Hand-over after the visit to the field trials operator

They run survey robots on farmland and test sites all year, with their own crews and depot, and they pay for every repair. They want a four-wheeled outdoor research rover: a bare driving base on which their scientists bolt sensors. With similar customers we expect 200 a year.

What it has to do:
- Carry 100 kg on top. Their sensor plates are drilled for M5 on an 80 mm square grid. The sensors need 12 V and 24 V, up to 4 A each, with cables entering from above.
- Keep up with a brisk walker, 1.8 m/s on the level, and turn on the spot between crop rows.
- Climb 30 degree banks fully loaded, slowly if need be, and stand there with the power off.
- Work 4 hours on a charge at a mean draw of 250 W.
- Work in rain and dust, to IP54.
- Stop at once from a button at either end.

What it has to fit:
- 800 mm gates, and a van bay 1,100 mm long with a shelf 420 mm above its floor, sensors off.
- Ruts: 110 mm clear under the body.
- The 13x5.00-6 tyres already in their stores (330 mm across, 120 wide, 6 inch rim).
- No more than 90 kg bare. Crews lift it by its ends.

It will roll over now and then, and the batteries must stay put when it does. Their present machines stand idle for days over one failed drive. They want to change a drive at the depot with hand tools, without opening the body, and to take a wheel off in mud without letting dirt into anything.

Our side: we are a sheet-metal and machining shop. At this volume, large moulds and press tools are out, and we have few fitters for wiring.

# The design

**What the bank asks of a wheel**

The rover comes to about 87 kg before cables, so 187 kg loaded; the cables add less than 1%. On 30 degrees the pull is 187 × 9.81 × 0.5 = 917 N, or 151 N m over four wheels of 165 mm radius. With the common centre of mass at about 300 mm (an estimate, load on the deck's face) and a 512 mm wheelbase, the lower axle carries 0.5 + 300 × tan 30° / 512 = 84%. Each lower wheel therefore needs 63 N m, about 65 with rolling drag.

**1. Four fixed wheels that skid round**

Steered wheels would turn with less scrub, but add four pivots and actuators to repair. Fixed wheels turn on the spot by driving the sides against each other. With a 566 mm track and friction of 0.8, each wheel needs 0.8 × 459 N × 256/382 × 0.165 m = 41 N m before rolling drag, less than the bank. The price is scuffed turf and tyre wear. There are no springs either: the tyres, at 1.4 bar, are the only suspension.

**2. The drive goes into the wheel**

The tyre puts the axle at 165 mm, and the hull's floor lies at 130 to clear ruts. An 85 mm motor in line with the axle inside the hull would reach 10.5 mm below the floor's upper face. Motors higher up with chains would fit, but take battery room and need tensioning. So motor, reducer and bearings fill the rim, with the brake just inboard of them.

- Motor: frameless, 2.4 N m rated and 3.4 peak, 3,500 rpm.
- Reducer: two-stage planetary, 30:1. At 92% efficiency the wheel gets 66 N m rated and 93 peak; the reducer is rated for 70 and 110. At 35:1 speed would fall to 1.73 m/s.
- Brake: spring-applied, 3.2 N m, so 96 N m at the wheel.
- Wheel bearings: 61820 and 61816, 61.5 mm apart, with the tyre's middle between them. Weight and full side scrub load the outer one with 459 × 43.5/61.5 + 367 × 165/61.5 = 1.31 kN, against 15 kN rated. The reducer carries torque only.

**3. A drive that unplugs as it comes off**

A 3 mm hull side is too soft to hold an axle square. Each side gets a lengthwise beam of 12 mm 6061, with both pilot bores machined in one set-up so that the axles are parallel. Eight M8 pull it against two 8 mm steel nut plates inside.

Six M6 hold each drive, on a 154 mm circle outside the 140 mm hub. With the wheel off, a hex key reaches them all. Power and signals pass through a blind-mate connector. Its hull half is lined up on its studs and then nutted tight; pilot and dowel bring a new drive to the same place. The wheel's M8 threads are blind, so the hub stays sealed without its wheel.

**4. The deck is structure, payload plate and lid**

A separate lid under a payload frame would add height and one more piece to take off before the batteries. One 15 mm 6061 plate does all three jobs. Pockets leave a 3.5 mm skin and 22 mm ribs, and the ribs lie under the 80 mm grid rows, where the blind M5 threads need depth. With half the payload at the middle of a rib cut by a cable slot, and the skin ignored, 490 N × 388/4 over 375 mm³ gives 127 MPa; 6061-T6 yields at about 240. Ten M5 hold the deck to 20 × 30 rails over a cord seal.

**5. Hull, ends and bumpers**

The hull is a folded 5052 tub, 388 mm wide, with two welded bulkheads. Batteries stand between these; electronics fill the end bays.

Bumpers are 25 × 2 steel tube, bolted to 10 mm walls inside. Lifting a 90 kg robot by both ends puts 221 N on each leg at 126 mm: 28 N m over 770 mm³, or 36 MPa. The bar stands 46 mm ahead of the stop button's head.

**6. Energy, heat and stopping**

- Three lithium iron phosphate modules of 25.6 V and 20 Ah hold 1,536 Wh. Two would last 4.1 h when new and warm, and less than 4 when cold or old. At 6.25 kg each, one person can change them. The tray has six places.
- Converters give 12 V (10 A, shared) and 24 V (5 A).
- Air enters through a filter between the wheels of each side; four fans blow it out of the end bays. Motor boards pass heat through pads and 4 mm spreaders into the floor.
- Both stop buttons and the service door's switch act on two relays. Either relay cuts the contactor, gate drivers and brake coils. The door can't shut on a charging plug, so the robot can't drive off on its lead.
- A hold-to-run button behind the door frees the brakes for recovery.

**7. Wiring for few fitters**

No cable crosses a moving joint, since the stators stand still. Long cables are laid into open-topped slots in the bulkheads. Plugs for different jobs differ in type or in number of ways.

**Making 200 a year**

- Tub, covers, frames and trays: laser and press brake. Cover holes are 5 mm for M4, to take up bend scatter.
- Deck: milled from both sides. Beams: laser cut, then machined.
- Spindles, hubs, caps and rim plates: turned, then drilled. Rim cups: spun.
- Service well, door and louvres: nylon powder, no tooling.
- Lenses and fan baffles, 800 a year each: small moulds, with 1 degree of draft.
- Gaskets and filters: die-cut.

**Assembly**

1. Press in studs, weld the hull, coat it; fit rails and bushings.
2. Fit out the covers on the bench, screw them on, then push in the bumpers and bolt them from inside.
3. Bolt on beams and louvres. Build and try each drive on the bench, then bolt it on; fit plugs and fans.
4. Lower in spreaders, trays and batteries; connect.
5. Screw down the deck, then fit the wheels.

**Service**

- Drive: six wheel bolts, six flange screws, pull.
- Filter: two screws from outside.
- Batteries and fuses: deck off.

**Check against the brief**

- Payload 100 kg: met when standing and with the load spread over at least two rows of threads, by the deck figure above and tyres rated at 135 kg each. Shock on rough ground is to be tested.
- Sensor grid: met, 36 M5 threads at 80 mm, with cable slots in the other four places. Cables from above: met, through those four sealed slots; they are plugged in under the deck before it is screwed down. 12 V and 24 V at 4 A: met, from a 5 A fuse and a 5 A converter. With the computer and all else on 12 V, its converter gives at most 4 + 35/12 + 3 = 9.9 of 10 A.
- 1.8 m/s: met, 2.0 m/s at 117 rpm.
- Turn on the spot: met for torque, 41 of 66 N m before rolling drag. The tyres sweep a circle of about 1.07 m, so the operator has to be asked how much room the crop rows leave.
- 30 degree bank: the present drives manage it only while the load's centre is within about 10 mm of the deck's face. That takes 65 to 66 of the 66 N m, too close to call met on an estimated centre of mass, so the climb is to be tested. Missed as a steady climb for taller loads: a centre 100 mm above the face needs about 70 and draws on the peak rating for seconds. With all the weight on the lower axle, a wheel needs 187 × 9.81 × 0.5 × 0.165 / 2 + 2 = 78 N m; motor and reducer must be rated for that and their fit in the rim worked out, and the motor boards rated for 42 × 78 / 66 = 50 A. Each drive draws 20 A at most, so 512 W / 78 N m limits that climb to 1.1 m/s before losses.
- Standing unpowered: met by the brakes, 96 N m against 76 with all the weight on the lower axle. Standing and climbing also take a friction of tan 30° = 0.58 under the tyres; which wet banks give that is to be tested.
- 4 hours at 250 W: met, 1,536 Wh / 250 W = 6.1 h with new, warm batteries run flat. Cold and ageing can take a third of that before it falls below 4.
- IP54: to be tested.
- Stop at either end: a button at each, met; the stopping distance is to be tested. Down a bank a stop can tip the robot: at a friction of 0.8 the common centre must stay under 256 / 0.8 = 320 mm, and a load 100 mm above the face puts it at 353. So the control board has a tilt sensor and limits the speed downhill; the limit is to be found by test with the tallest load the manual allows. The manual has crests crossed at that speed too, since the sensor feels a bank only once the robot is on it.
- Size: met, 990 long of 1,100, 686 wide of 800, 375 high of 420 over the deck's screw heads.
- Clearance: met under the hull, 130 mm. Missed beside the wheels, where the beams' ends hang to 88 mm and the drive flanges to 81. Even the 140 mm hub leaves only 165 - 70 = 95 mm, so the operator has to be asked whether 81 will do.
- Mass: to be weighed. It is about 87 kg before cables and 89 with them (an estimate, 1.5 kg of cable), which leaves the stronger drives, motor boards and battery straps only about 1 kg together to gain. A fourth battery module would make 95 and break the limit.
- Lifting by the ends: met, 36 MPa in the bumper's legs, about 41 in the wall behind them, and at most 441 N × 336/4 over 770 mm³ = 48 MPa in the bar if it is gripped only at its middle. The steel yields at 235, the wall's 5052 beside its welds at about 65.
- Tyres: met, the rim's seat is 152.4 mm, or 6 inches.
- Batteries after a roll-over: held by tray and straps with the robot lying still. Upside down, two modules put 123 N × 312/8 over 66 mm³ = 73 MPa in a strap, and 5052-H32 yields at about 160. Little over twice their weight would bend it, so stronger straps have to be worked out for the impact; the impact is to be tested.
- Drive and wheel changes: met by layout; to be timed, and the fit of spare drives in the fixed connector is to be tested.

Weak spots I accept:
- The braking resistor takes 900 W for seconds and 200 W for minutes only, so a long descent on a full battery must be slow. The control board reckons the resistor's heat from the drives' braking power, lowers the downhill speed limit with it, and closes the brakes before the resistor cuts out.
- At a standstill the rated 42 A would stay in one switch of a motor board, which is more than it should take for long, so the control board closes the brakes once the robot has stood for a second.
- A cover comes off only after deck and bumper.
- The third module, at the front right, blocks the driver's way to a bumper bolt and has to come out first, as would any in the other outer places. Four cables run across it and have to be lifted out of their bulkhead slots before it.

The model below doesn't have the stronger drives, motor boards and battery straps yet. They, the test that sets the downhill speed limit, and the operator's answers on clearance and crop rows hold up its release.

design.py (build123d, millimetres) builds the pieces and their assembly, and ends with product, the parts list, where each made piece names the folder of its shop programs. Its other words: bodies: what moves as one, the first standing still; joins: how the copies of a body hold; joints: a tree, each at 0 in the pose drawn; stops: copies that meet at the end of a range; couples: gears, screws, belts and cables; rolls: how it runs on the floor; cables: drawn only; order: each copy with the way it comes from, and how far; show: about six seconds of the product at work; along: threaded on before the wire is fixed; carries: the load of its use; yearly: how many are made in a year; spec: the ratings, loads, sizes and flows of such a product; drives: what moves each axis; tools: tool points with their payload. Part 1 of 4:

FILE: design.py
"""Four-wheel skid-steer research rover. x is to its right, y forward, z up."""

import math

from build123d import *


UP = (Align.CENTER, Align.CENTER, Align.MIN)
DOWN = (Align.CENTER, Align.CENTER, Align.MAX)
SIDES = (-1, 1)


def tan(degrees):
    return math.tan(math.radians(degrees))


def cos(degrees):
    return math.cos(math.radians(degrees))


def sin(degrees):
    return math.sin(math.radians(degrees))


def bolt_circle(count, across, start=0):
    return [(across / 2 * cos(start + k * 360 / count), across / 2 * sin(start + k * 360 / count)) for k in range(count)]


def corners(dx, dy, about=(0, 0)):
    return [(about[0] + i * dx / 2, about[1] + j * dy / 2) for i in SIDES for j in SIDES]


def pair(dx, about=(0, 0)):
    return [(about[0] + i * dx / 2, about[1]) for i in SIDES]


def shifted(points, by):
    return [(x + by[0], y + by[1]) for x, y in points]


def shifted_up(points, z):
    return [(x, y, z) for x, y in points]


def from_below(points, z):
    return [Location((x, y, z), (180, 0, 0)) for x, y in points]


# ---------------------------------------------------------------- sizes

# ISO metric threads, ISO 273 clearance holes, and the holes of self-clinching parts
PITCH = {3: 0.5, 4: 0.7, 5: 0.8, 6: 1, 8: 1.25}
CLEAR = {3: 3.4, 4: 4.5, 5: 5.5, 6: 6.6, 8: 9}
TAP_DRILL = {3: 2.5, 4: 3.3, 5: 4.2, 6: 5, 8: 6.8}
SUNK_HEAD = {5: 11.2, 8: 17.9}
CLINCH_HOLE = {3: 4.2, 4: 5.4}
STANDOFF_HOLE = 7.1  # M4
DRAFT = 1  # of moulded walls

# Axles
TYRE_D = 330
TRACK = 566
WHEELBASE = 512
AXLE_Z = TYRE_D / 2

# Hull
HULL_W = 388
HULL_T = 3
INSIDE_W = HULL_W - 2 * HULL_T
FLOOR_Z = 130
FLOOR_TOP = FLOOR_Z + HULL_T
HULL_TOP = 357
FLOOR_L = 754
HULL_L = 844
HULL_TOP_L = 748
HULL_CORNER = 6
WELD_GAP = 0.1
FITTED_W = INSIDE_W - 2 * WELD_GAP
BEND_NOTCH = 4  # clears the bend of the tub
BULKHEAD_Y = 182
BULKHEAD_H = 222
BULKHEAD_AIR = [(x, 110) for x in (-90, 0, 90)]
BULKHEAD_AIR_SIZE = (110, 40)
CABLE_WAY_Z = 340
CABLE_WAYS = {"left drive": -178, "payload": -136, "computer": -110, "minus": -38, "aerial": 0, "plus": 38, "main": 66, "link": 96, "charge": 118, "bus": 140, "right drive": 178}
PAYLOAD_AT = (-124, 305 - FLOOR_TOP)  # the payload's socket, under the deck's rear slots
CABLE_GATE = 8.5  # the finished harness is laid in from above
DRIVER_HOLE = 14  # lets a driver through to the bumper bolts

# End covers: the face stands upright, the brow leans in above it, the chin below it; the crown lies under the deck
FACE_Y = 420
FACE_Z = 189
FACE_H = 108
BROW_ANGLE = 42
CHIN_ANGLE = 40
BROW_H = HULL_TOP - FACE_Z - FACE_H
CROWN_L = 41
COVER_W = 380
COVER_T = 2
CHIN_L = 65
GASKET_T = 3
GASKET_GAP = 2  # set by the standoffs that the cover is screwed to
GASKET_W = INSIDE_W + 2  # its edges turn up against the tub
COVER_HOLE = 5  # takes up the scatter of the bends
FRAME_T = 2
FRAME_DEPTH = COVER_T + GASKET_GAP
FRAME_CHIN_L = (FACE_Z - FLOOR_TOP - WELD_GAP + FRAME_DEPTH * sin(CHIN_ANGLE)) / cos(CHIN_ANGLE)
WINDOW_W, WINDOW_LOW, WINDOW_HIGH, WINDOW_R = 342, 11, 62, 8  # low on the face, high on the brow
FACE = Plane((0, 0, 0), (1, 0, 0), (0, -1, 0))
BROW = Plane((0, 0, FACE_H), (1, 0, 0), (0, -cos(BROW_ANGLE), sin(BROW_ANGLE)))
CHIN = Plane((0, 0, 0), (1, 0, 0), (0, -cos(CHIN_ANGLE), -sin(CHIN_ANGLE)))
CROWN = Plane((0, BROW_H * tan(BROW_ANGLE), FACE_H + BROW_H), (1, 0, 0), (0, 0, 1))
COVER_SCREW_SPAN = 362
COVER_SCREWS = [plane * Pos(at) for plane, row in ((FACE, pair(COVER_SCREW_SPAN, (0, 16))), (CHIN, pair(COVER_SCREW_SPAN, (0, -12))), (CROWN, pair(240, (0, 30)))) for at in row]

# Fascia and what it holds, on the face
FASCIA_W, FASCIA_H, FASCIA_R, FASCIA_T = 354, 64, 10, 0.5
FASCIA_AT = (0, 49.5)
STOP_AT, STOP_HOLE = (-136, 37), 22.3  # IEC 60947-5-1 panel hole
RESET_AT, RESET_D = (STOP_AT[0], 64), 12
POWER_AT, POWER_D = (-10, 47), 8
PANEL_PLAY = 0.4  # of which the powder takes 0.16
DISPLAY_AT, DISPLAY_W, DISPLAY_H = (-65, 48), 77, 45
PANE_LAP, PANE_PLAY = 2, 0.3
DISPLAY_SCREWS = corners(72, 60)
BOSS_H = 6  # welded standoffs behind the covers
REAR_HOLES = {STOP_AT: STOP_HOLE, RESET_AT: RESET_D + PANEL_PLAY, POWER_AT: POWER_D + PANEL_PLAY}
FRONT_HOLES = {STOP_AT: STOP_HOLE}
PANE = (DISPLAY_W + 2 * PANE_LAP, DISPLAY_H + 2 * PANE_LAP)
STOP_HEAD, STOP_RISE, STOP_TRAVEL = 35, 28, 4
BUTTON_TRAVEL, BUTTON_DEPTH = 1, 20

# Service door, flush in the rear fascia and hinged along its lower edge; places are from the middle of its opening
DOOR_AT, DOOR_OPENING, DOOR_R = (88, 47), (152, 62), 2
DOOR_GAP, DOOR_SWING = 0.5, 124  # open, it lies on the bumper
DOOR_NOTCH, DOOR_RIM_PLAY = (24, 7), 1
HINGE_D, HINGE_L, HINGE_Y, HINGE_Z = 3, 150, -27.5, 0
HINGE_PLAY, KNUCKLE_D, KNUCKLE_L, KNUCKLES = 0.3, 6, 8, (-65, 0, 65)
DOOR_MAGNET = (8, 3)

# The well behind the door and what it holds
WELL, WELL_RISE, WELL_DEPTH, WELL_WALL = (140, 48), 2, 20, 3
WELL_FLANGE, WELL_FLANGE_T, WELL_EAR = (164, 70), 5, (10, 8)
WELL_SCREWS = [(-72, 39), (0, 39), (72, 39), (-86, -24)]
BREAKER, BREAKER_AT, BREAKER_SCREWS = (64, 19, 47), (-36, -11.5), pair(52)
ROCKER, ROCKER_TILT, BREAKER_STUDS = (30, 12, 12), 20, pair(CABLE_WAYS["main"] - CABLE_WAYS["plus"])
CHARGE_AT, DATA_AT, RELEASE_AT, SWITCH_AT = (30, 2), (-20, 12.5), (-54, 13), (59, 15)
SOCKET_D, DATA_D, SWITCH_D, SOCKET_THREAD, SOCKET_DEPTH = 24, 20, 12, 14, 26
SWITCH_FACE = -4
WELL_HOLES = {CHARGE_AT: SOCKET_D, DATA_AT: DATA_D, RELEASE_AT: RESET_D, SWITCH_AT: SWITCH_D}
AERIAL, AERIAL_AT = (60, 12, 3), (-40, WELL_RISE + WELL[1] / 2 + WELL_WALL, -15)  # on the well's roof

# Lights, on the brow
LIGHTS = pair(220, (0, 27))
LIGHT_L, LIGHT_W = 68, 11
LENS_PLAY, LENS_RISE = 0.3, 1.5
LENS_L, LENS_W, LENS_R, LENS_WALL = 96, 22, 3, 2
LENS_SCREWS, LENS_HOLE = pair(82), 5.6

# Bumpers
OVERALL_L = 990
BUMPER_D, BUMPER_WALL, BUMPER_BEND = 25, 2, 50
BUMPER_SPAN, BUMPER_Z = 336, 162
BUMPER_FOOT_Y = 350
PLUG_HEAD, PLUG_L, PLUG_D = 6, 24, 20.8
BUMPER_LEG = OVERALL_L / 2 - BUMPER_D / 2 - BUMPER_FOOT_Y - PLUG_HEAD
BUMPER_WALL_T, BUMPER_WALL_H, SADDLE_W, SADDLE_H = 10, 64, 280, 30
LEG_SLOT_COVER, LEG_SLOT_GASKET, LEG_SLOT_FRAME = (42, 31), (32, 23), (38, 27)  # the gasket hugs the tube

# Deck and rails
RAIL_W, RAIL_H, RAIL_MITRE = 20, 30, 38
DECK_W, DECK_L, DECK_T, DECK_R = HULL_W + 2 * RAIL_W, 736, 15, 3
DECK_CHAMFER = 1
GRID = 80  # payload pattern, M5
CABLE_SLOTS = [(-GRID, -2.5 * GRID), (0, -2.5 * GRID), (GRID, -2.5 * GRID), (-GRID, 1.5 * GRID)]
SLOT_L, SLOT_W, SLOT_DEPTH, SLOT_LEDGE = 70, 12, 8, 1.5
SEAL_T, SEAL_SQUEEZE = 6, 1
GRID_HOLES = [(i * GRID, (j - 3.5) * GRID) for j in range(8) for i in range(-2, 3) if (i * GRID, (j - 3.5) * GRID) not in CABLE_SLOTS]
GRID_THREAD = 10
BLANKED_HOLES = corners(4 * GRID, 7 * GRID)
DECK_POCKETS, POCKET_L, POCKET_W, POCKET_DEPTH, POCKET_R = 9, 376, 58, 11.5, 12
CORD_PATH, CORD_D, CORD_GROOVE = (HULL_W - HULL_T, 712, 10), 3, (4, 2.3)  # on the edges of the tub and the covers' crowns
DECK_SCREW_X = 206
DECK_SCREW_Y = [165 * k for k in range(-2, 3)]
DECK_SCREWS = [(s * DECK_SCREW_X, y) for s in SIDES for y in DECK_SCREW_Y]
RAIL_SCREW_Y = [160 * (k - 1.5) for k in range(4)]
RAIL_THREAD = 14.5

# Drive beams
BEAM_T = 12
BEAM_X = HULL_W / 2 + BEAM_T  # the tyres run 17 mm clear of it
BEAM_END_R, BEAM_H, BEAM_LOW, BEAM_HIGH, BEAM_BLEND = 86, 154, -27, 50, 30
BEAM_SLOT = (180, 36)
MOUNT_RISE = 11  # above the axle
MOUNTS, MOUNT_BOLTS = pair(280, (0, MOUNT_RISE)), corners(34, 48)
BEAM_BOLTS = [at for mount in MOUNTS for at in shifted(MOUNT_BOLTS, mount)]
NUT_PLATE_SIZE, NUT_PLATE_T, PLATE_R = (58, 72), 8, 6

# Wheel drive: stations along the axle, outward from the beam's outer face
TAIL_AT, FLANGE_T, HUB_AT = -5.5, 11, 13
SEAL_AT, INNER_AT, OUTER_AT = 14, 27, 90
SHIELD_AT, SHIELD_T, SHIELD_SPIGOT, SHIELD_RIM = 19, 4, 2, 1
STACK_AT, WALL_AT, WALL_T = 35, 65, 7
REDUCER_AT = WALL_AT + WALL_T
NOSE_AT, HUB_END, HUB_FACE = 109, 114, 124
FIT = 0.05  # play of a pilot, taken off the shaft
SHAFT_GRIP, BORE_GRIP, KEY_GRIP = 0.01, 0.04, 0.02  # k6 on the rotor shaft; P7 in the hub, for bearings of C3 clearance; P9 keyways
SEAT_PLAY = 0.03  # g6: the hub slides on with its bearings, whose inner rings stand still

# Bought parts of the drive
INNER_BEARING, OUTER_BEARING, ROTOR_BEARING = (100, 125, 13), (80, 100, 10), (12, 21, 5)  # 61820, 61816, 6801
HUB_SEAL = (110, 130, 12)  # DIN 3760 AS
SHIM_D, SHIM_T = 85, 0.5  # picked at assembly, to leave the hub 0.05 to 0.1 of end play
STATOR_D, STACK_L, STATOR_BORE, COIL_H, COIL_D, ROTOR_BORE, ROTOR_L, AIR_GAP = 85, 23, 63, 5.5, 80.6, 51, 27, 0.6
REDUCER_D, REDUCER_L, OUTPUT_D, OUTPUT_T, RATIO = 70, 41, 60, 9, 30
MOTOR_RATED, MOTOR_PEAK, MOTOR_RPM, EFFICIENCY = 2.4, 3.4, 3500, 0.92  # N m at 42 and at 60 A
BRAKE_D, BRAKE_L, BRAKE_DISC, BRAKE_BORE, BRAKE_CIRCLE, BRAKE_SLEEVE = 71, 19, 56, 17, 65, 5.2
WAVE_WASHER, WAVE_FREE, WAVE_ROOM = (17.6, 20.6, 0.25), 1.4, 1  # takes up the end play of the rotor
ENCODER_D, ENCODER_L, ENCODER_EAR, ENCODER_SPIGOT = 30, 6, 3, 2
MAGNET_D, MAGNET_L = 6, 3
KEY_W, KEY_L, KEY_DEPTH, SHAFT_D = 3, 10, 1.8, 10  # DIN 6885
PHASE_RISE, PHASE_D, SENSOR_RISE, SENSOR_D = 40, 9, 12, 5  # above the axle, and across

# Screw patterns of the drive
FLANGE_SCREWS, FLANGE_THREAD = bolt_circle(6, 154), 10.5  # outside the hub, so that a drive comes off by itself
DOWEL_AT, DOWEL_D, DOWEL_DEPTH = (0, 63), 5, 8
LID_SCREWS, LID_THREAD = bolt_circle(4, 106, 45), 6.5
SHIELD_SCREWS, SHIELD_THREAD = bolt_circle(4, 92, 45), 8.2
REDUCER_SCREWS = bolt_circle(8, 40)
BRAKE_SCREWS = bolt_circle(3, BRAKE_CIRCLE, 30)
ENCODER_SCREWS = pair(38)
CAP_SCREWS, CAP_THREAD = bolt_circle(6, 113, 15), 9.5
OUTPUT_SCREWS = bolt_circle(6, 50, 30)
CAP_COUNTERBORE = {4: (8, 6), 5: (9.5, 5.5)}

# Turned profiles: diameter, station and, where an edge is broken, its chamfer
PILOT_D, FLANGE_D, TAIL_BORE = 112, 168, 100
LOCK_D, LOCK_PITCH, LOCK_OD, LOCK_L = 78, 1.5, 92, 8
LOCK_AT = OUTER_AT + OUTER_BEARING[2]
RELIEF_D, RELIEF_FROM, RELIEF_TO = 75.8, LOCK_AT - 0.5, LOCK_AT + 2
LOCK_HOLES, LOCK_HOLE = bolt_circle(4, 85), (3.5, 4)
SHIELD_SEAT = SHIELD_AT + SHIELD_T
INNER_END = INNER_AT + INNER_BEARING[2]
SEAL_END = SEAL_AT + HUB_SEAL[2]
SPINDLE = (
    [(PILOT_D - FIT, TAIL_AT, 0.5), (PILOT_D - FIT, 0), (FLANGE_D, 0, 0.5), (FLANGE_D, FLANGE_T, 0.5), (HUB_SEAL[0], FLANGE_T), (HUB_SEAL[0], SEAL_END - 2), (106, INNER_AT),
     (INNER_BEARING[0] - SEAT_PLAY, INNER_AT), (INNER_BEARING[0] - SEAT_PLAY, INNER_END), (95, INNER_END + 6), (95, REDUCER_AT - 4), (SHIM_D, REDUCER_AT + 6), (SHIM_D, OUTER_AT - SHIM_T, 0.3),
     (OUTER_BEARING[0] - SEAT_PLAY, OUTER_AT - SHIM_T), (OUTER_BEARING[0] - SEAT_PLAY, RELIEF_FROM, 0.5), (LOCK_D, RELIEF_FROM), (LOCK_D, NOSE_AT, 1)],
    [(TAIL_BORE, TAIL_AT, 0.7), (TAIL_BORE, SHIELD_SEAT), (STATOR_D + FIT, SHIELD_SEAT, 0.3), (STATOR_D + FIT, STACK_AT + STACK_L), (COIL_D + 2, STACK_AT + STACK_L), (COIL_D + 2, WALL_AT),
     (ROTOR_BEARING[1], WALL_AT, 0.3), (ROTOR_BEARING[1], WALL_AT + ROTOR_BEARING[2]), (19, WALL_AT + ROTOR_BEARING[2]), (19, REDUCER_AT), (REDUCER_D, REDUCER_AT), (REDUCER_D, NOSE_AT, 0.5)])
HUB_D, HUB_LIP, CAP_SPIGOT, CAP_RING = 124, 140, 102, 1.5
HUB = (
    [(HUB_LIP, HUB_AT, 1), (HUB_LIP, SEAL_END + 6), (136, SEAL_END + 10), (136, INNER_END + 4), (HUB_D, INNER_END + 18), (HUB_D, HUB_END, 0.5)],
    [(HUB_SEAL[1], HUB_AT, 0.8), (HUB_SEAL[1], SEAL_END), (INNER_BEARING[1] - BORE_GRIP, SEAL_END, 0.5), (INNER_BEARING[1] - BORE_GRIP, INNER_END), (119, INNER_END), (119, INNER_END + 6), (112, INNER_END + 16),
     (112, OUTER_AT - 10), (95, OUTER_AT - 4), (95, OUTER_AT), (OUTER_BEARING[1] - BORE_GRIP, OUTER_AT), (OUTER_BEARING[1] - BORE_GRIP, LOCK_AT + 1), (CAP_SPIGOT, LOCK_AT + 4), (CAP_SPIGOT, HUB_END - 2),
     (CAP_SPIGOT + 1.6 * CAP_RING, HUB_END - 2), (CAP_SPIGOT + 1.6 * CAP_RING, HUB_END, 0.3)])
LOCK_RING = ([(LOCK_OD - 6, 0), (LOCK_OD, 3), (LOCK_OD, LOCK_L, 0.5)], [(LOCK_D, 0), (LOCK_D, LOCK_L)])
WHEEL_PILOT, CAP_T, CAP_REACH = 38, HUB_FACE - HUB_END, 4
CAP_RECESS = REDUCER_AT + REDUCER_L - HUB_END
HUB_CAP = ([(CAP_SPIGOT - 2 * FIT, -CAP_REACH, 0.5), (CAP_SPIGOT - 2 * FIT, 0), (HUB_D, 0, 0.3), (HUB_D, CAP_T, 0.5), (WHEEL_PILOT - 2 * FIT, CAP_T), (WHEEL_PILOT - 2 * FIT, CAP_T + 8, 1)],
           [(OUTPUT_D + 1, -CAP_REACH, 0.3), (OUTPUT_D + 1, CAP_RECESS), (0, CAP_RECESS), (0, CAP_T + 8)])
SHIELD_BOSS = SHIELD_T + ROTOR_BEARING[2]
BRAKE_PILOT = BRAKE_CIRCLE + BRAKE_SLEEVE + FIT  # centres the brake by its three sleeves
END_SHIELD = ([(TAIL_BORE - 1, -SHIELD_RIM, 0.3), (TAIL_BORE - 1, SHIELD_T, 0.3), (STATOR_D, SHIELD_T), (STATOR_D, SHIELD_T + SHIELD_SPIGOT, 0.3), (30, SHIELD_T + SHIELD_SPIGOT), (30, SHIELD_BOSS, 0.5)],
              [(BRAKE_PILOT, -SHIELD_RIM, 0.3), (BRAKE_PILOT, 0), (19, 0, 0.3), (19, SHIELD_T - WAVE_ROOM), (ROTOR_BEARING[1], SHIELD_T - WAVE_ROOM), (ROTOR_BEARING[1], SHIELD_BOSS, 0.3)])
SHIELD_NOTCH, SHIELD_NOTCH_ANGLES = 10, (90, 0)  # for the phase cable and the Hall lead
LEAD_WAY = STACK_AT - COIL_H - SHIELD_SEAT
LID_T, LID_FLOOR, LID_SPIGOT, LID_BORE = 3, 2, 6, 95
LID_RING, LID_GROOVE = (96, 1.5), (97.6, 2, 2)  # O-ring; the groove's diameter, start and width
DRIVE_LID = ([(PILOT_D - 0.4, -LID_T, 0.3), (PILOT_D - 0.4, 0), (TAIL_BORE - 2 * FIT, 0), (TAIL_BORE - 2 * FIT, LID_SPIGOT, 0.5)],
             [(0, -LID_T), (0, LID_FLOOR - LID_T), (LID_BORE, LID_FLOOR - LID_T), (LID_BORE, LID_SPIGOT, 0.3)])
SHAFT_FROM, SHAFT_TO = SHIELD_AT - BRAKE_L, REDUCER_AT + 13
ROTOR_SEAT = ROTOR_BEARING[0] + SHAFT_GRIP
ROTOR_AT = STACK_AT + (STACK_L - ROTOR_L) / 2
KEYS_AT = (SHIELD_AT - 7, SHAFT_TO - 6.5)
ROTOR_SHAFT = (
    [(SHAFT_D - 0.03, SHAFT_FROM, 0.5), (SHAFT_D - 0.03, SHIELD_SEAT - 1), (ROTOR_SEAT, SHIELD_SEAT - 1, 0.5), (ROTOR_SEAT, SHIELD_AT + SHIELD_BOSS), (14.5, SHIELD_AT + SHIELD_BOSS),
     (14.5, ROTOR_AT - 2), (ROTOR_BORE + 3, ROTOR_AT - 2, 0.3), (ROTOR_BORE + 3, ROTOR_AT), (ROTOR_BORE - 0.04, ROTOR_AT), (ROTOR_BORE - 0.04, STACK_AT + STACK_L, 0.5), (14.5, STACK_AT + STACK_L),
     (14.5, WALL_AT), (ROTOR_SEAT, WALL_AT), (ROTOR_SEAT, REDUCER_AT - 1, 0.5), (SHAFT_D - 0.03, REDUCER_AT - 1), (SHAFT_D - 0.03, SHAFT_TO, 0.5)],
    [(MAGNET_D + 0.1, SHAFT_FROM), (MAGNET_D + 0.1, SHAFT_FROM + MAGNET_L), (0, SHAFT_FROM + MAGNET_L), (0, SHAFT_TO)])
BUMPER_PLUG = ([(BUMPER_D, 0, 0.5), (BUMPER_D, PLUG_HEAD), (PLUG_D, PLUG_HEAD), (PLUG_D, PLUG_L, 1)], [(8, 0), (8, PLUG_L)])

# Wheels
BEAD_D, RIM_W, RIM_D = 152.4, 92, 176  # 6 inch rim seat
RIM_T, RIM_BEND, BEAD_R = 3, 3, 5
TYRE_AT = TRACK / 2 - BEAM_X
WEB_AT = HUB_FACE + RIM_T
RIM_DEPTH = HUB_FACE - TYRE_AT + RIM_W / 2
WHEEL_FACE_D, WHEEL_FACE_T = 147, 9
RIM_LIP = TYRE_AT + RIM_W / 2 - WEB_AT
RIM_PLATE = ([(RIM_D, RIM_LIP, 1), (RIM_D, 2, 1), (WHEEL_FACE_D + 14, 2), (WHEEL_FACE_D, 3), (WHEEL_FACE_D, WHEEL_FACE_T, 1)],
             [(BEAD_D + 0.4, RIM_LIP, 0.5), (BEAD_D + 0.4, 0), (WHEEL_PILOT, 0, 0.5), (WHEEL_PILOT, WHEEL_FACE_T, 1)])
WHEEL_BOLTS, WHEEL_WELL = bolt_circle(6, 92), (17, 4.5)
WHEEL_THREAD = 10.4  # blind, so that the hub stays sealed with the wheel off
RIM_SCREWS, RIM_THREAD = bolt_circle(6, 133), 6.2
VALVE_R, VALVE_ANGLE, VALVE_Z, VALVE_D, VALVE_BEND = 58, 90, 28, 7.7, 8  # short bent Schrader valve, TR87C
VALVE_SLOT, VALVE_SLOT_DEPTH = 10.5, 28  # in the rim
VALVE_NOTCH_R, VALVE_NOTCH_DEPTH = 59, 14  # in hub and cap
VALVE_WELL = 24  # leaves 10 mm of the stem free for an air chuck
FRONT_WHEEL_TURN = 30
TYRE_W, LUGS, LUG_H = 120, 14, 11
LUG_TIP, LUG_HEEL, LUG_TOP_W, LUG_ROOT_W = (-33, -5), (36, 66), 11, 24  # round the tyre, across it
CROWN_ARC, LUG_ARC = 13, 20  # degrees to each side, about the wheel's centre
CARCASS = [(TYRE_D / 2 - LUG_H, 0), (120, TYRE_W / 2), (89, RIM_W / 2)]  # radius and half width at crown, flank and rim
AIR_ROOM = [(147.5, 0), (120, 54), (90, 36), (BEAD_D / 2, 34)]
TUBE_T = 1.5

# Cooling: the air comes in through a filter between the wheels of each side, and four fans blow it out of the end bays
FAN_Y, FAN_Z, FAN_SIZE, FAN_T, FAN_BORE = 225, 270, 60, 25, 56
FAN_SCREWS, FAN_HOLE, FAN_FLANGE, FAN_DUCT = corners(50, 50), 4.3, 4, 57
GUARD_T, GUARD_SLOT, GUARD_PITCH = 2, 6, 8
VENTS, VENT_PITCH, VENT_D, VENT_W = 5, 11, 54, 8
BAFFLE_T, BAFFLE_LUG, BAFFLE_RIB, BAFFLE_PLAY = 13, 11, 5, 0.2
BLADE_H = 8
BLADE = [(-6, 0), (-4.5, 0), (2.5, BLADE_H - 1), (2.5, BLADE_H), (1, BLADE_H), (-6, 1)]  # at 45 degrees, 6 mm apart; each stands on the web between two slots
UNDER_BLADE = [BLADE[1], (BLADE[2][0] + 0.5, 0), BLADE[2]]
INTAKE_Z, INTAKE, INTAKE_R, INTAKE_WALL, INTAKE_ROWS = 262, (156, 66), 4, 2, 6
INTAKE_SLOT, INTAKE_SLOTS = 72, pair(78)
INTAKE_SCREWS, INTAKE_EAR = pair(184), (12, 4)
INTAKE_LAND, INTAKE_GASKET, INTAKE_GAP = 4, 1.5, 1  # the gasket is squeezed to the gap
FILTER_T, FILTER_GRIP, OUTLET_PAD_T = 6, 0.5, 4
LOUVRE_T = BLADE_H + FILTER_T

# Battery bay
MODULE = (105, 150, 190)
MODULE_PITCH = (116, 158)
MODULES = [(0, s * MODULE_PITCH[1] / 2) for s in SIDES] + [(MODULE_PITCH[0], MODULE_PITCH[1] / 2)]
STRAPS = [(0, 0), (MODULE_PITCH[0], 0)]  # the second one holds the third module
MODULE_PLAY, MODULE_KEY = 0.5, 15  # one corner is cut off, so that a module goes in one way only
POLES = {"minus": 8, "plus": 10}  # threads of the posts
DATA_BLOCK, DATA_BLOCK_Y = (12, 14, 8), 55
PAD, PAD_GAP = (44, 140, 4), 3
MODULE_Z = FLOOR_TOP + PAD_GAP
TERMINAL_H = 14
BATTERY_TRAY = (358, 360)
BATTERY_POSTS = [(i * MODULE_PITCH[0], s * 171) for i in (-1, 0, 1) for s in SIDES]
BATTERY_POST_H = 40  # the tray lies above the driver's way to the bumper bolts
STRAP_T, STRAP_SPAN = 3, 312
STRAP_Z = FLOOR_TOP + BATTERY_POST_H + HULL_T
STRAP_H = MODULE_Z + MODULE[2] + PAD_GAP - STRAP_Z

# End bays: a heat spreader on the floor, a tray on posts above it
BAY_Y = WHEELBASE / 2
BAY_POSTS, BAY_POST_H = corners(280, 104), 80
SPREADER, SPREADER_T = (296, 130), 4
TRAY, TRAY_T, TRAY_LIP = (296, 134), 2, 14
TRAY_Z = FLOOR_TOP + SPREADER_T + BAY_POST_H
STANDOFF_H, BOARD_T, BOARD_HOLE, BOARD_R = 8, 1.6, 3.2, 3
MOTOR_BOARD, MOTOR_BOARD_X, MOTOR_BOARD_SCREWS = (104, 112), 72, corners(94, 102)
GAP_PAD, GAP_PAD_AT = (24, 56, 4.6), (20, 0)
CONTROL_BOARD, CONTROL_AT, CONTROL_SCREWS = (124, 124), (70, 0), corners(114, 100)
POWER_BOARD, POWER_BOARD_AT, POWER_SCREWS = (176, 124), (-46, 0), corners(166, 100) + [(-3, 28), (2, -44)]
COMPUTER, COMPUTER_AT, COMPUTER_FEET, BUFFER_H = (120, 84, 48), (-66, 0), corners(100, 100), 15
COMPUTER_PORTS, AERIAL_PORTS = [(x, 20) for x in (-30, 0, 30)], [(20, 34), (38, 34)]  # on its back
CONVERTER, CONVERTERS_AT, CONVERTER_SCREWS = (50, 52, 24), [(70, -20), (122, -20)], [(0, -31), (0, 31)]
DUMP, DUMP_STUDS = (30, 96, 20), [(0, -55), (0, 55)]  # the braking resistor, on the front spreader
CONTACTOR, CONTACTOR_AT, CONTACTOR_SCREWS = (36, 46), (90, 42), pair(46)
EAR_T, STUD_SPAN, POST_THREAD = 3, 22, 14
SPREADER_STANDOFFS = [at for s in SIDES for at in shifted(MOTOR_BOARD_SCREWS, (s * MOTOR_BOARD_X, 0))]
CONVERTER_NUTS = [at for middle in CONVERTERS_AT for at in shifted(CONVERTER_SCREWS, middle)]
POWER_TRAY_NUTS = CONVERTER_NUTS + shifted(CONTACTOR_SCREWS, CONTACTOR_AT)
LOGIC_TRAY_NUTS = shifted(COMPUTER_FEET, COMPUTER_AT)
POWER_TRAY_STANDOFFS = shifted(POWER_SCREWS, POWER_BOARD_AT)
LOGIC_TRAY_STANDOFFS = shifted(CONTROL_SCREWS, CONTROL_AT)
FLOOR_STUDS = BATTERY_POSTS + [at for s in SIDES for at in shifted(BAY_POSTS, (0, s * BAY_Y))]

# Where cables pass a wall: each drive plugs into the hull as it is bolted on
COUPLING_AT = (0, 20)  # from the axle
LID_WINDOW, COUPLING_SHELL, COUPLING_PLAY, COUPLING_REACH = (16, 50), (18, 48), 0.2, 7
COUPLING_FLANGE, COUPLING_FLANGE_R, COUPLING_FLANGE_T, COUPLING_SCREWS = (34, 54), 13, 2.5, pair(26)
HULL_WINDOW, HULL_WINDOW_R = (38, 58), 15
COUPLING_GASKET, COUPLING_LAND = 5, 6  # squeezed to 3.5
PLUG_FLANGE, PLUG_BODY, PLUG_STUDS, PLUG_FLOAT = (66, 68), (24, 56, 18), pair(55), 1
STUD_L = 12
WALL_INSIDE = -BEAM_T - HULL_T  # the hull's inner face, as a station of the drive
BUSHING_HOLE, BUSHING_BORE, BUSHING_GRIP = 12, 9, HULL_T + 0.3

# Plugs: each job has its own number of ways, so that no lead fits another's socket
XH_WAYS = {"Fan plug": 2, "Data plug": 3, "Small plug": 4, "Stop plug": 5, "Bus plug": 6, "Coil plug": 7, "Button plug": 8, "Display plug": 10, "Wide plug": 12, "Link plug": 14}
MINI_FIT_WAYS = {"Computer plug": 2, "Converter plug": 4, "Auxiliary plug": 6, "Payload plug": 8, "Charge plug": 10}
# Length, width and mated height; then each board's plugs with place and angle
PLUGS = {**{kind: (2.5 * ways + 2.4, 5.8, 10) for kind, ways in XH_WAYS.items()}, **{kind: (2.1 * ways + 1.6, 10, 20) for kind, ways in MINI_FIT_WAYS.items()},
         "Power plug": (16, 8, 24), "Phase plug": (23, 8, 24), "Resistor plug": (10.2, 5.2, 18), "Stud terminal": (12, 12, 18), "Ethernet module": (23, 25, 18)}
POWER_PIN_PITCH, POWER_PIN_HOLE = 7.2, 4.5  # XT60 and MR60
TERMINAL_PITCH, TERMINAL_HOLE = 4.435, 1.85  # WP-THRSH M5
POWER_PINS = {"Power plug": (POWER_PIN_PITCH, 2, 1, POWER_PIN_HOLE), "Phase plug": (POWER_PIN_PITCH, 3, 1, POWER_PIN_HOLE), "Resistor plug": (5, 2, 1, 2.7),
              "Stud terminal": (TERMINAL_PITCH, 3, 3, TERMINAL_HOLE)}
MOTOR_PLUGS = {"J1": ("Power plug", -43, 0, 90), "J2": ("Phase plug", 43, 0, 90), "J3": ("Wide plug", -12, -50, 0), "J4": ("Bus plug", -30, 50, 0), "J5": ("Bus plug", -8, 50, 0)}
LIGHT_PLUG_AT = (0, -5.5)
CONTROL_PLUGS = {"J1": ("Link plug", 26, 46, 0), "J2": ("Display plug", -35, -55, 0), "J3": ("Fan plug", 56, 14, 90), "J4": ("Bus plug", 20, -55, 0), "J5": ("Stop plug", -56, -32, 90),
                 "J6": ("Button plug", -5, -55, 0), "J7": ("Stop plug", 41, -55, 0), "J8": ("Small plug", 56, -2, 90), "J9": ("Fan plug", -26, 54, 0), "J10": ("Stop plug", 56, 32, 90),
                 "J11": ("Small plug", -56, -12, 90), "J12": ("Data plug", -42, 44, 0), "A1": ("Ethernet module", -44, 18, 0)}
POWER_PLUGS = {"J1": ("Stud terminal", 78, 0, 0), "J2": ("Stud terminal", 78, -30, 0), "J3": ("Stud terminal", 78, 30, 0),
               "J4": ("Power plug", -18, 52, 0), "J5": ("Power plug", 6, 52, 0), "J6": ("Power plug", 30, 52, 0), "J7": ("Power plug", 54, 52, 0), "J8": ("Charge plug", -66, 40, 0),
               "J9": ("Converter plug", 58, -20, 0), "J10": ("Auxiliary plug", 40, -20, 0), "J11": ("Link plug", 24, -55, 0), "J12": ("Computer plug", -64, -42, 0),
               "J13": ("Fan plug", 68, -55, 0), "J14": ("Coil plug", 60, -44, 0), "J15": ("Fan plug", -81, -36, 90), "J16": ("Small plug", -66, -55, 0),
               "J17": ("Small plug", -48, -55, 0), "J18": ("Stop plug", -16, -55, 0), "J19": ("Payload plug", -72, -18, 0), "J20": ("Resistor plug", -40, 52, 0)}


# ---------------------------------------------------------------- shared features

def broken(profile):
    """The outside and inside of a turned profile as (radius, z), with its chamfers put in."""
    outside, inside = profile
    loop = [Vector(p[0] / 2, p[1]) for p in (*outside, *inside[::-1])]
    sizes = [p[2] if len(p) > 2 else 0 for p in (*outside, *inside[::-1])]
    cut = [[p + (q - p).normalized() * c for q in (loop[k - 1], loop[(k + 1) % len(loop)])] if c else [p] for k, (p, c) in enumerate(zip(loop, sizes))]
    flat = lambda part: [(p.X, p.Y) for corner in part for p in corner]
    return flat(cut[:len(outside)]), flat(cut[len(outside):])[::-1]


def section(profile):
    outside, inside = broken(profile)
    with BuildSketch(Plane.XZ) as half:
        Polygon(*outside, *inside[::-1], align=None)
    return half.sketch


def bore(d, depth):
    Cylinder(d / 2, depth, align=DOWN, mode=Mode.SUBTRACT)


def drill_depth(d, thread):
    return thread + 1.5 * PITCH[d] + 0.2


def tapped(d, thread):
    bore(d, thread)
    bore(TAP_DRILL[d], drill_depth(d, thread))


def countersunk(d, depth):
    bore(CLEAR[d], depth)
    Cone(CLEAR[d] / 2, SUNK_HEAD[d] / 2 + 0.1, (SUNK_HEAD[d] - CLEAR[d]) / 2 + 0.1, align=DOWN, mode=Mode.SUBTRACT)


def folded(outer, thickness, plane=Plane.YZ):
    """The section of a sheet whose one face follows these corners, the metal to their right; inner radius = thickness."""
    points = [Vector(p) for p in outer]
    ways = [(b - a).normalized() for a, b in zip(points, points[1:])]
    rights = [Vector(w.Y, -w.X) for w in ways]
    inner = [p + (a + b) * (thickness / (1 + a.dot(b))) for p, a, b in zip(points, [rights[0], *rights], [*rights, rights[-1]])]
    with BuildSketch(plane) as strip:
        with BuildLine():
            for line, hand in ((points, -1), (inner, 1)):
                radii = [thickness * (2 if a.cross(b).Z * hand > 0 else 1) for a, b in zip(ways, ways[1:])]
                FilletPolyline(*line, radius=radii)
            Line(points[0], inner[0])
            Line(points[-1], inner[-1])
        make_face()
    return strip.sketch


def end_section(depth, thickness, chin):
    """Chin, face, brow and crown, so deep under the cover's outer face."""
    low = CHIN.from_local_coords((0, -chin, -depth))
    top = CROWN.origin
    return folded([(low.Y, low.Z), (depth, depth * tan(CHIN_ANGLE / 2)), (depth, FACE_H - depth * tan(BROW_ANGLE / 2)),
                   (top.Y + depth * tan(45 - BROW_ANGLE / 2), top.Z - depth), (top.Y + CROWN_L, top.Z - depth)], thickness)


def cut_leg_slots(size, depth):
    """Where the bumper's legs pass the chin, so deep under its outer face."""
    along = (FACE_Z - BUMPER_Z + depth * sin(CHIN_ANGLE)) / cos(CHIN_ANGLE)
    with BuildSketch(CHIN) as slots:
        with Locations(pair(BUMPER_SPAN, (0, -along))):
            SlotOverall(*size, rotation=90)
    extrude(slots.sketch, amount=-8, mode=Mode.SUBTRACT)


def cut_window():
    for plane, low, high in ((FACE, WINDOW_LOW, FACE_H + WINDOW_R), (BROW, -WINDOW_R, WINDOW_HIGH)):
        with BuildSketch(plane) as window:
            with Locations((0, (low + high) / 2)):
                RectangleRounded(WINDOW_W, high - low, WINDOW_R)
        extrude(window.sketch, amount=-8, mode=Mode.SUBTRACT)


def cross_wall(height):
    with BuildSketch() as wall:
        Rectangle(FITTED_W, height, align=(Align.CENTER, Align.MIN))
        chamfer(wall.vertices().group_by(Axis.Y)[0], BEND_NOTCH)
    return wall.sketch


def round_grille(d, rows, pitch, width):
    """Slots that fill a circle."""
    with BuildSketch() as slots:
        for y in [(k - (rows - 1) / 2) * pitch for k in range(rows)]:
            with Locations((0, y)):
                SlotCenterToCenter(2 * round(math.sqrt((d / 2 - width / 2) ** 2 - y ** 2) - 0.5), width)
    return slots.sketch


def plate(size, radius, thickness, holes=(), d=0):
    with BuildPart() as part:
        with BuildSketch():
            RectangleRounded(*size, radius)
            if holes:
                with Locations(holes):
                    Circle(d / 2, mode=Mode.SUBTRACT)
        extrude(amount=thickness)
    return part.part


# ---------------------------------------------------------------- hull

def make_hull_tub():
    half, high = HULL_W / 2, HULL_TOP - FLOOR_Z
    side = [(FLOOR_L / 2, 0), (FLOOR_L / 2, 2 * HULL_T + 1), (HULL_L / 2, FACE_Z - FLOOR_Z), (HULL_L / 2, FACE_Z + FACE_H - FLOOR_Z), (HULL_TOP_L / 2, high)]
    vent = round_grille(VENT_D, VENTS, VENT_PITCH, VENT_W)
    with BuildPart() as tub:
        extrude(folded([(half, high), (half, 0), (-half, 0), (-half, high)], HULL_T, Plane.XZ), amount=HULL_L / 2, both=True)
        with BuildSketch(Plane.YZ) as outline:
            Polygon(*side, *[(-y, z) for y, z in side[::-1]], align=None)
            fillet(outline.vertices().filter_by(lambda v: v.Y > 3 * HULL_T), HULL_CORNER)
        extrude(amount=half, both=True, mode=Mode.INTERSECT)
        with BuildSketch(Plane(origin=(0, 0, -FLOOR_Z), x_dir=(0, 1, 0), z_dir=(1, 0, 0))):
            with Locations(shifted(BEAM_BOLTS, (0, AXLE_Z))):
                Circle(CLEAR[8] / 2)
            with Locations([(y, HULL_TOP - RAIL_H / 2) for y in RAIL_SCREW_Y]):
                Circle(CLEAR[6] / 2)
            with Locations(shifted(pair(WHEELBASE, (0, AXLE_Z)), COUPLING_AT)):
                RectangleRounded(*HULL_WINDOW, HULL_WINDOW_R)
                with Locations(PLUG_STUDS):
                    Circle(4 / 2)
            with Locations(pair(2 * FAN_Y, (0, FAN_Z))):  # outlets behind the tyres
                add(vent)
                with Locations(FAN_SCREWS):
                    Circle(STANDOFF_HOLE / 2)
            with Locations((0, INTAKE_Z)):
                with Locations(INTAKE_SLOTS):
                    with GridLocations(0, VENT_PITCH, 1, INTAKE_ROWS):
                        SlotOverall(INTAKE_SLOT, VENT_W)
                with Locations(INTAKE_SCREWS):
                    Circle(CLINCH_HOLE[4] / 2)
        extrude(amount=half, both=True, mode=Mode.SUBTRACT)
        with Locations(shifted_up(FLOOR_STUDS, HULL_T)):
            bore(5, HULL_T)
    return tub.part


def make_bulkhead():
    with BuildPart() as wall:
        with BuildSketch() as outline:
            add(cross_wall(BULKHEAD_H))
            with Locations(BULKHEAD_AIR):
                SlotOverall(*BULKHEAD_AIR_SIZE, rotation=90, mode=Mode.SUBTRACT)
            with Locations([(x, CABLE_WAY_Z - FLOOR_TOP) for x in CABLE_WAYS.values()]):
                Circle(BUSHING_HOLE / 2, mode=Mode.SUBTRACT)
                Rectangle(CABLE_GATE, BULKHEAD_H, align=(Align.CENTER, Align.MIN), mode=Mode.SUBTRACT)
            chamfer(outline.vertices().group_by(Axis.Y)[-1].sort_by(Axis.X)[1:-1], 2)
            with Locations(pair(BUMPER_SPAN, (0, BUMPER_Z - FLOOR_TOP))):
                Circle(DRIVER_HOLE / 2, mode=Mode.SUBTRACT)
            with Locations(PAYLOAD_AT):
                Circle((SOCKET_D + PANEL_PLAY) / 2, mode=Mode.SUBTRACT)
        extrude(amount=HULL_T)
    return wall.part


def make_bumper_wall():
    with BuildPart() as wall:
        with BuildSketch():
            add(cross_wall(BUMPER_WALL_H))
            with Locations((0, BUMPER_WALL_H)):
                Trapezoid(SADDLE_W, BUMPER_WALL_H - SADDLE_H, 45, rotation=180, align=(Align.CENTER, Align.MIN), mode=Mode.SUBTRACT)
            with Locations(pair(BUMPER_SPAN, (0, BUMPER_Z - FLOOR_TOP))):
                Circle(CLEAR[8] / 2, mode=Mode.SUBTRACT)
        extrude(amount=BUMPER_WALL_T)
    return wall.part


def make_end_frame():
    with BuildPart() as frame:
        extrude(end_section(FRAME_DEPTH, FRAME_T, FRAME_CHIN_L), amount=FITTED_W / 2, both=True)
        with BuildSketch(CHIN):
            with Locations(pair(FITTED_W, (0, -FRAME_CHIN_L))):
                Rectangle(2 * BEND_NOTCH, 2 * BEND_NOTCH, rotation=45)
        extrude(amount=-8, mode=Mode.SUBTRACT)
        cut_window()
        cut_leg_slots(LEG_SLOT_FRAME, FRAME_DEPTH + FRAME_T / 2)
        with Locations(COVER_SCREWS):
            bore(STANDOFF_HOLE, 8)
    return frame.part


def make_rail():
    with BuildPart() as rail:
        with BuildSketch(Plane.YZ):
            Trapezoid(DECK_L + 2 * RAIL_H * tan(RAIL_MITRE), RAIL_H, 90 - RAIL_MITRE)
        extrude(amount=RAIL_W)
        with Locations([(DECK_SCREW_X - HULL_W / 2, y, RAIL_H / 2) for y in DECK_SCREW_Y]):
            tapped(5, RAIL_THREAD)
        with Locations([Location((0, y, 0), (0, -90, 0)) for y in RAIL_SCREW_Y]):
            tapped(6, RAIL_THREAD)
    return rail.part


def make_deck():
    with BuildPart() as deck:
        with BuildSketch():
            RectangleRounded(DECK_W, DECK_L, DECK_R)
        extrude(amount=DECK_T)
        chamfer(deck.faces().sort_by(Axis.Z)[-1].edges(), DECK_CHAMFER)
        with BuildSketch():  # pockets between the ribs
            with GridLocations(0, GRID, 1, DECK_POCKETS):
                RectangleRounded(POCKET_L, POCKET_W, POCKET_R)
        extrude(amount=POCKET_DEPTH, mode=Mode.SUBTRACT)
        with BuildSketch():  # groove of the sealing cord
            for way, mode in ((1, Mode.ADD), (-1, Mode.SUBTRACT)):
                RectangleRounded(CORD_PATH[0] + way * CORD_GROOVE[0], CORD_PATH[1] + way * CORD_GROOVE[0], CORD_PATH[2] + way * CORD_GROOVE[0] / 2, mode=mode)
        extrude(amount=CORD_GROOVE[1], mode=Mode.SUBTRACT)
        for ledge, depth in ((0, SLOT_DEPTH), (SLOT_LEDGE, DECK_T)):
            with BuildSketch(Plane.XY.offset(DECK_T)):
                with Locations(CABLE_SLOTS):
                    SlotOverall(SLOT_L - 2 * ledge, SLOT_W - 2 * ledge)
            extrude(amount=-depth, mode=Mode.SUBTRACT)
        with Locations(shifted_up(GRID_HOLES, DECK_T)):  # blind, so that no water gets in
            tapped(5, GRID_THREAD)
        with Locations(shifted_up(DECK_SCREWS, DECK_T)):
            countersunk(5, DECK_T)
    return deck.part


def make_cable_seal():  # pierced where a payload's cable enters
    with BuildPart() as seal:
        with BuildSketch():
            SlotOverall(SLOT_L + 2 * SEAL_SQUEEZE, SLOT_W + 2 * SEAL_SQUEEZE)
        extrude(amount=SEAL_T)
    return seal.part


def make_deck_cord():
    with BuildPart() as cord:
        with BuildSketch(mode=Mode.PRIVATE) as path:
            RectangleRounded(*CORD_PATH)
        loop = path.sketch.wire()
        with BuildSketch(Plane(loop @ 0, z_dir=loop % 0)):
            Circle(CORD_D / 2)
        sweep(path=loop)
    return cord.part


# ---------------------------------------------------------------- covers and bumpers

def end_cover(holes, door):
    with BuildPart() as cover:
        extrude(end_section(0, COVER_T, CHIN_L), amount=COVER_W / 2, both=True)
        with BuildSketch(BROW):
            with Locations(LIGHTS):
                SlotOverall(LIGHT_L, LIGHT_W)
        with BuildSketch(FACE):
            for at, d in holes.items():
                with Locations(at):
                    Circle(d / 2)
            with Locations(DISPLAY_AT):  # for the display at the rear, for an aerial at the front
                RectangleRounded(PANE[0] + 2 * PANE_PLAY, PANE[1] + 2 * PANE_PLAY, 2)
            if door:
                with Locations(DOOR_AT):
                    RectangleRounded(*DOOR_OPENING, DOOR_R)
        extrude(amount=-COVER_T, mode=Mode.SUBTRACT)
        cut_leg_slots(LEG_SLOT_COVER, COVER_T / 2)
        with Locations(COVER_SCREWS):
            bore(COVER_HOLE, COVER_T)
    return cover.part


def make_rear_cover():
    return end_cover(REAR_HOLES, True)


def make_front_cover():
    return end_cover(FRONT_HOLES, False)


def make_cover_gasket():
    with BuildPart() as gasket:
        extrude(end_section(COVER_T, GASKET_T, CHIN_L), amount=GASKET_W / 2, both=True)
        cut_window()
        cut_leg_slots(LEG_SLOT_GASKET, COVER_T + GASKET_T / 2)
        with Locations(COVER_SCREWS):
            bore(STANDOFF_HOLE, 8)
    return gasket.part


def fascia(holes, openings):
    with BuildPart() as film:
        with BuildSketch():
            with Locations(FASCIA_AT):
                RectangleRounded(FASCIA_W, FASCIA_H, FASCIA_R)
            for at, d in holes.items():
                with Locations(at):
                    Circle(d / 2, mode=Mode.SUBTRACT)
            if openings:
                with Locations(DISPLAY_AT):
                    RectangleRounded(DISPLAY_W, DISPLAY_H, 1, mode=Mode.SUBTRACT)
                with Locations(DOOR_AT):
                    RectangleRounded(*DOOR_OPENING, DOOR_R, mode=Mode.SUBTRACT)
        extrude(amount=FASCIA_T)
    return film.part


def make_rear_fascia():
    return fascia(REAR_HOLES, True)


def make_front_fascia():
    return fascia(FRONT_HOLES, False)


def make_display_window():
    return plate(PANE, 2, COVER_T)


def along_hinge(x=0):
    return Plane((x, HINGE_Y, HINGE_Z), (0, 1, 0), (1, 0, 0))

def make_service_door():
    low, high = HINGE_Y + KNUCKLE_D / 2 + DOOR_GAP, DOOR_OPENING[1] / 2 - DOOR_GAP
    with BuildPart() as door:
        with BuildSketch(Plane.XY.offset(-COVER_T)):
            with Locations((0, (low + high) / 2)):
                RectangleRounded(DOOR_OPENING[0] - 2 * DOOR_GAP, high - low, DOOR_R - DOOR_GAP)
            with Locations((0, high)):
                SlotOverall(*DOOR_NOTCH, mode=Mode.SUBTRACT)
        extrude(amount=COVER_T + FASCIA_T)
        for x in KNUCKLES:
            with BuildSketch(along_hinge(x)):
                Circle(KNUCKLE_D / 2)
                with Locations((0, FASCIA_T - HINGE_Z)):
                    Rectangle(KNUCKLE_D, COVER_T + FASCIA_T, align=(Align.MIN, Align.MAX))
                Circle((HINGE_D + HINGE_PLAY) / 2, mode=Mode.SUBTRACT)
            extrude(amount=KNUCKLE_L / 2, both=True)
        with BuildSketch(Plane.XY.offset(-COVER_T)):  # a stiffening rim that enters the well
            with Locations((0, WELL_RISE)):
                for inset, mode in ((DOOR_RIM_PLAY, Mode.ADD), (DOOR_RIM_PLAY + WELL_WALL, Mode.SUBTRACT)):
                    RectangleRounded(WELL[0] - 2 * inset, WELL[1] - 2 * inset, DOOR_R, mode=mode)
        extrude(amount=SWITCH_FACE + COVER_T)
        with Locations((*SWITCH_AT, -COVER_T)):  # seat of the magnet
            Cylinder(DOOR_MAGNET[0] / 2 + 2, -SWITCH_FACE - COVER_T, align=DOWN)
        with Locations(from_below([SWITCH_AT], SWITCH_FACE)):
            bore(DOOR_MAGNET[0] + 0.2, DOOR_MAGNET[1])
    return door.part


def make_service_well():
    lug_from, lug_to = KNUCKLES[-1] + KNUCKLE_L / 2 + DOOR_GAP, HINGE_L / 2 - DOOR_GAP
    with BuildPart() as well:
        with BuildSketch(Plane.XY.offset(-COVER_T)):
            RectangleRounded(*WELL_FLANGE, WINDOW_R)
        extrude(amount=-WELL_FLANGE_T)
        with Locations(shifted_up(WELL_SCREWS, -COVER_T)):
            Cylinder(WELL_EAR[0] / 2, WELL_EAR[1], align=DOWN)
            bore(LENS_HOLE, BOSS_H)
            bore(CLEAR[3], WELL_EAR[1])
        for wall, mode in ((WELL_WALL, Mode.ADD), (0, Mode.SUBTRACT)):
            with BuildSketch(Plane.XY.offset(-COVER_T)):
                with Locations((0, WELL_RISE)):
                    RectangleRounded(WELL[0] + 2 * wall, WELL[1] + 2 * wall, DOOR_R + wall)
            extrude(amount=COVER_T - WELL_DEPTH - wall, mode=mode)
        with BuildSketch(Plane.XY.offset(-WELL_DEPTH)):
            for at, d in WELL_HOLES.items():
                with Locations(at):
                    Circle((d + PANEL_PLAY) / 2)
            with Locations(BREAKER_AT):
                RectangleRounded(ROCKER[0] + 8 + PANEL_PLAY, ROCKER[1] + 4 + PANEL_PLAY, 1)
                with Locations(BREAKER_SCREWS):
                    Circle(CLEAR[3] / 2)
        extrude(amount=-WELL_WALL, mode=Mode.SUBTRACT)
        with BuildSketch(along_hinge()):  # room for the door's knuckles
            Circle(KNUCKLE_D / 2 + HINGE_PLAY)
        extrude(amount=lug_from, both=True, mode=Mode.SUBTRACT)
        for s in SIDES:  # lugs of the hinge pin
            with BuildSketch(along_hinge(s * lug_from)):
                Circle(KNUCKLE_D / 2)
                Rectangle(KNUCKLE_D, COVER_T + HINGE_Z, align=(Align.CENTER, Align.MAX))
            extrude(amount=s * (lug_to - lug_from))
        with BuildSketch(along_hinge()):
            Circle((HINGE_D + HINGE_PLAY) / 2)
        extrude(amount=WELL_FLANGE[0] / 2, both=True, mode=Mode.SUBTRACT)
    return well.part


def make_hinge_pin():
    with BuildPart() as rod:
        Cylinder(HINGE_D / 2, HINGE_L)
    return rod.part


def lens_hollow():  # room for the lamps
    with BuildPart() as hollow:
        with BuildSketch(Plane.XY.offset(-BOSS_H)):
            RectangleRounded(LENS_L - 2 * LENS_WALL, LENS_W - 2 * LENS_WALL, LENS_R - LENS_WALL)
        extrude(amount=BOSS_H - LENS_WALL, taper=DRAFT)
        fillet(hollow.edges().group_by(Axis.Z)[-1], LENS_WALL / 4)
    return hollow.part


def make_lens():
    hollow = lens_hollow()
    with BuildPart() as lens:
        with BuildSketch(Plane.XY.offset(-BOSS_H)):  # flange behind the cover
            RectangleRounded(LENS_L, LENS_W, LENS_R)
        extrude(amount=BOSS_H, taper=DRAFT)
        with BuildSketch():
            SlotOverall(LIGHT_L - 2 * LENS_PLAY, LIGHT_W - 2 * LENS_PLAY)
        extrude(amount=LENS_RISE, taper=DRAFT)
        add(hollow, mode=Mode.SUBTRACT)
        with Locations(LENS_SCREWS):
            bore(LENS_HOLE, LENS_WALL)
    return lens.part


def make_bumper():
    half = BUMPER_SPAN / 2
    with BuildPart() as bumper:
        with BuildLine() as path:
            FilletPolyline((-half, 0), (-half, -BUMPER_LEG), (half, -BUMPER_LEG), (half, 0), radius=BUMPER_BEND)
        with BuildSketch(Plane((-half, 0, 0), z_dir=(0, -1, 0))):
            Circle(BUMPER_D / 2)
            Circle(BUMPER_D / 2 - BUMPER_WALL, mode=Mode.SUBTRACT)
        sweep(path=path.wire())
    return bumper.part


def make_bumper_plug():
    with BuildPart() as plug:
        revolve(section(BUMPER_PLUG), Axis.Z)
    return plug.part


# ---------------------------------------------------------------- beams and wheel drives

def make_beam():
    with BuildPart() as beam:
        with BuildSketch() as outline:
            with Locations((0, (BEAM_LOW + BEAM_HIGH) / 2)):
                Rectangle(WHEELBASE, BEAM_HIGH - BEAM_LOW)
            with Locations(pair(WHEELBASE)):
                Circle(BEAM_END_R)
            fillet(outline.vertices().filter_by(lambda v: abs(v.X) < WHEELBASE / 2 and abs(v.Y) > 1), BEAM_BLEND)
            Rectangle(2 * WHEELBASE, BEAM_H, mode=Mode.INTERSECT)
            with Locations((0, MOUNT_RISE)):
                SlotOverall(*BEAM_SLOT, mode=Mode.SUBTRACT)
        extrude(amount=-BEAM_T)
        with Locations(pair(WHEELBASE)):
            bore(PILOT_D, BEAM_T)
            Cone(PILOT_D / 2, PILOT_D / 2 + 0.5, 0.5, align=DOWN, mode=Mode.SUBTRACT)
            with Locations(FLANGE_SCREWS):
                tapped(6, FLANGE_THREAD)
            with Locations(DOWEL_AT):
                bore(DOWEL_D + 0.2, BEAM_T)
        with Locations(BEAM_BOLTS):
            countersunk(8, BEAM_T)
    return beam.part


def make_nut_plate():
    return plate(NUT_PLATE_SIZE, PLATE_R, NUT_PLATE_T, MOUNT_BOLTS, 8)


def make_spindle():
    with BuildPart() as spindle:
        revolve(section(SPINDLE), Axis.Z)
        with BuildSketch(Plane.XZ):  # relief of the lock ring's thread
            with Locations((RELIEF_D / 2, RELIEF_FROM)):
                Rectangle(3, RELIEF_TO - RELIEF_FROM, align=Align.MIN)
        revolve(axis=Axis.Z, mode=Mode.SUBTRACT)
        with Locations(from_below(FLANGE_SCREWS, 0)):
            bore(CLEAR[6], FLANGE_T)
        with Locations(from_below([DOWEL_AT], 0)):
            bore(DOWEL_D, FLANGE_T)
        with Locations(from_below(LID_SCREWS, TAIL_AT)):
            tapped(3, LID_THREAD)
        with Locations(from_below(SHIELD_SCREWS, SHIELD_SEAT)):
            tapped(4, SHIELD_THREAD)
        with Locations(from_below(REDUCER_SCREWS, WALL_AT)):
            bore(CLEAR[5], WALL_T)
        with Locations(from_below([(0, PHASE_RISE)], SHIELD_SEAT)):  # way of the phase cable
            bore(SHIELD_NOTCH, LEAD_WAY)
    return spindle.part


def make_rotor_shaft():
    with BuildPart() as shaft:
        revolve(section(ROTOR_SHAFT), Axis.Z)
        with BuildSketch(Plane((0, SHAFT_D / 2 - KEY_DEPTH, 0), (0, 0, 1), (0, 1, 0))):
            with Locations([(z, 0) for z in KEYS_AT]):
                SlotOverall(KEY_L, KEY_W - KEY_GRIP)
        extrude(amount=KEY_W, mode=Mode.SUBTRACT)
    return shaft.part


def make_end_shield():
    with BuildPart() as shield:
        revolve(section(END_SHIELD), Axis.Z)
        with BuildSketch(Plane.XY.offset(-SHIELD_RIM)):
            with Locations(SHIELD_SCREWS):
                Circle(CLEAR[4] / 2)
            with Locations(BRAKE_SCREWS):
                Circle(3 / 2)
            for angle in SHIELD_NOTCH_ANGLES:
                with Locations(Rot(0, 0, angle) * Pos(TAIL_BORE / 2, 0)):
                    SlotCenterToCenter(TAIL_BORE - 2 * PHASE_RISE, SHIELD_NOTCH)
        extrude(amount=SHIELD_RIM + SHIELD_BOSS, mode=Mode.SUBTRACT)
    return shield.part


def make_drive_lid():
    with BuildPart() as lid:
        revolve(section(DRIVE_LID), Axis.Z)
        with BuildSketch(Plane.XZ):
            with Locations((LID_GROOVE[0] / 2, LID_GROOVE[1])):
                Rectangle(3, LID_GROOVE[2], align=Align.MIN)
        revolve(axis=Axis.Z, mode=Mode.SUBTRACT)
        with Locations(LID_SCREWS):
            bore(CLEAR[3], LID_T)
        with BuildSketch():
            with Locations(COUPLING_AT):
                SlotOverall(*LID_WINDOW[::-1], rotation=90)
                with Locations(COUPLING_SCREWS):
                    Circle(CLINCH_HOLE[3] / 2)
        extrude(amount=-LID_T, mode=Mode.SUBTRACT)
    return lid.part


def make_drive_gasket():
    with BuildPart() as gasket:
        with BuildSketch():
            for land, mode in ((COUPLING_LAND, Mode.ADD), (0, Mode.SUBTRACT)):
                RectangleRounded(HULL_WINDOW[0] + 2 * land, HULL_WINDOW[1] + 2 * land, HULL_WINDOW_R + land, mode=mode)
        extrude(amount=COUPLING_GASKET)
    return gasket.part


def valve_slot(radius, z):
    """The way of the tyre's valve, open outward from this radius."""
    with BuildSketch(Plane.XY.offset(z)) as slot:
        with Locations(Rot(0, 0, VALVE_ANGLE) * Pos(RIM_D / 2, 0)):
            SlotCenterToCenter(RIM_D - 2 * radius, VALVE_SLOT)
    return slot.sketch
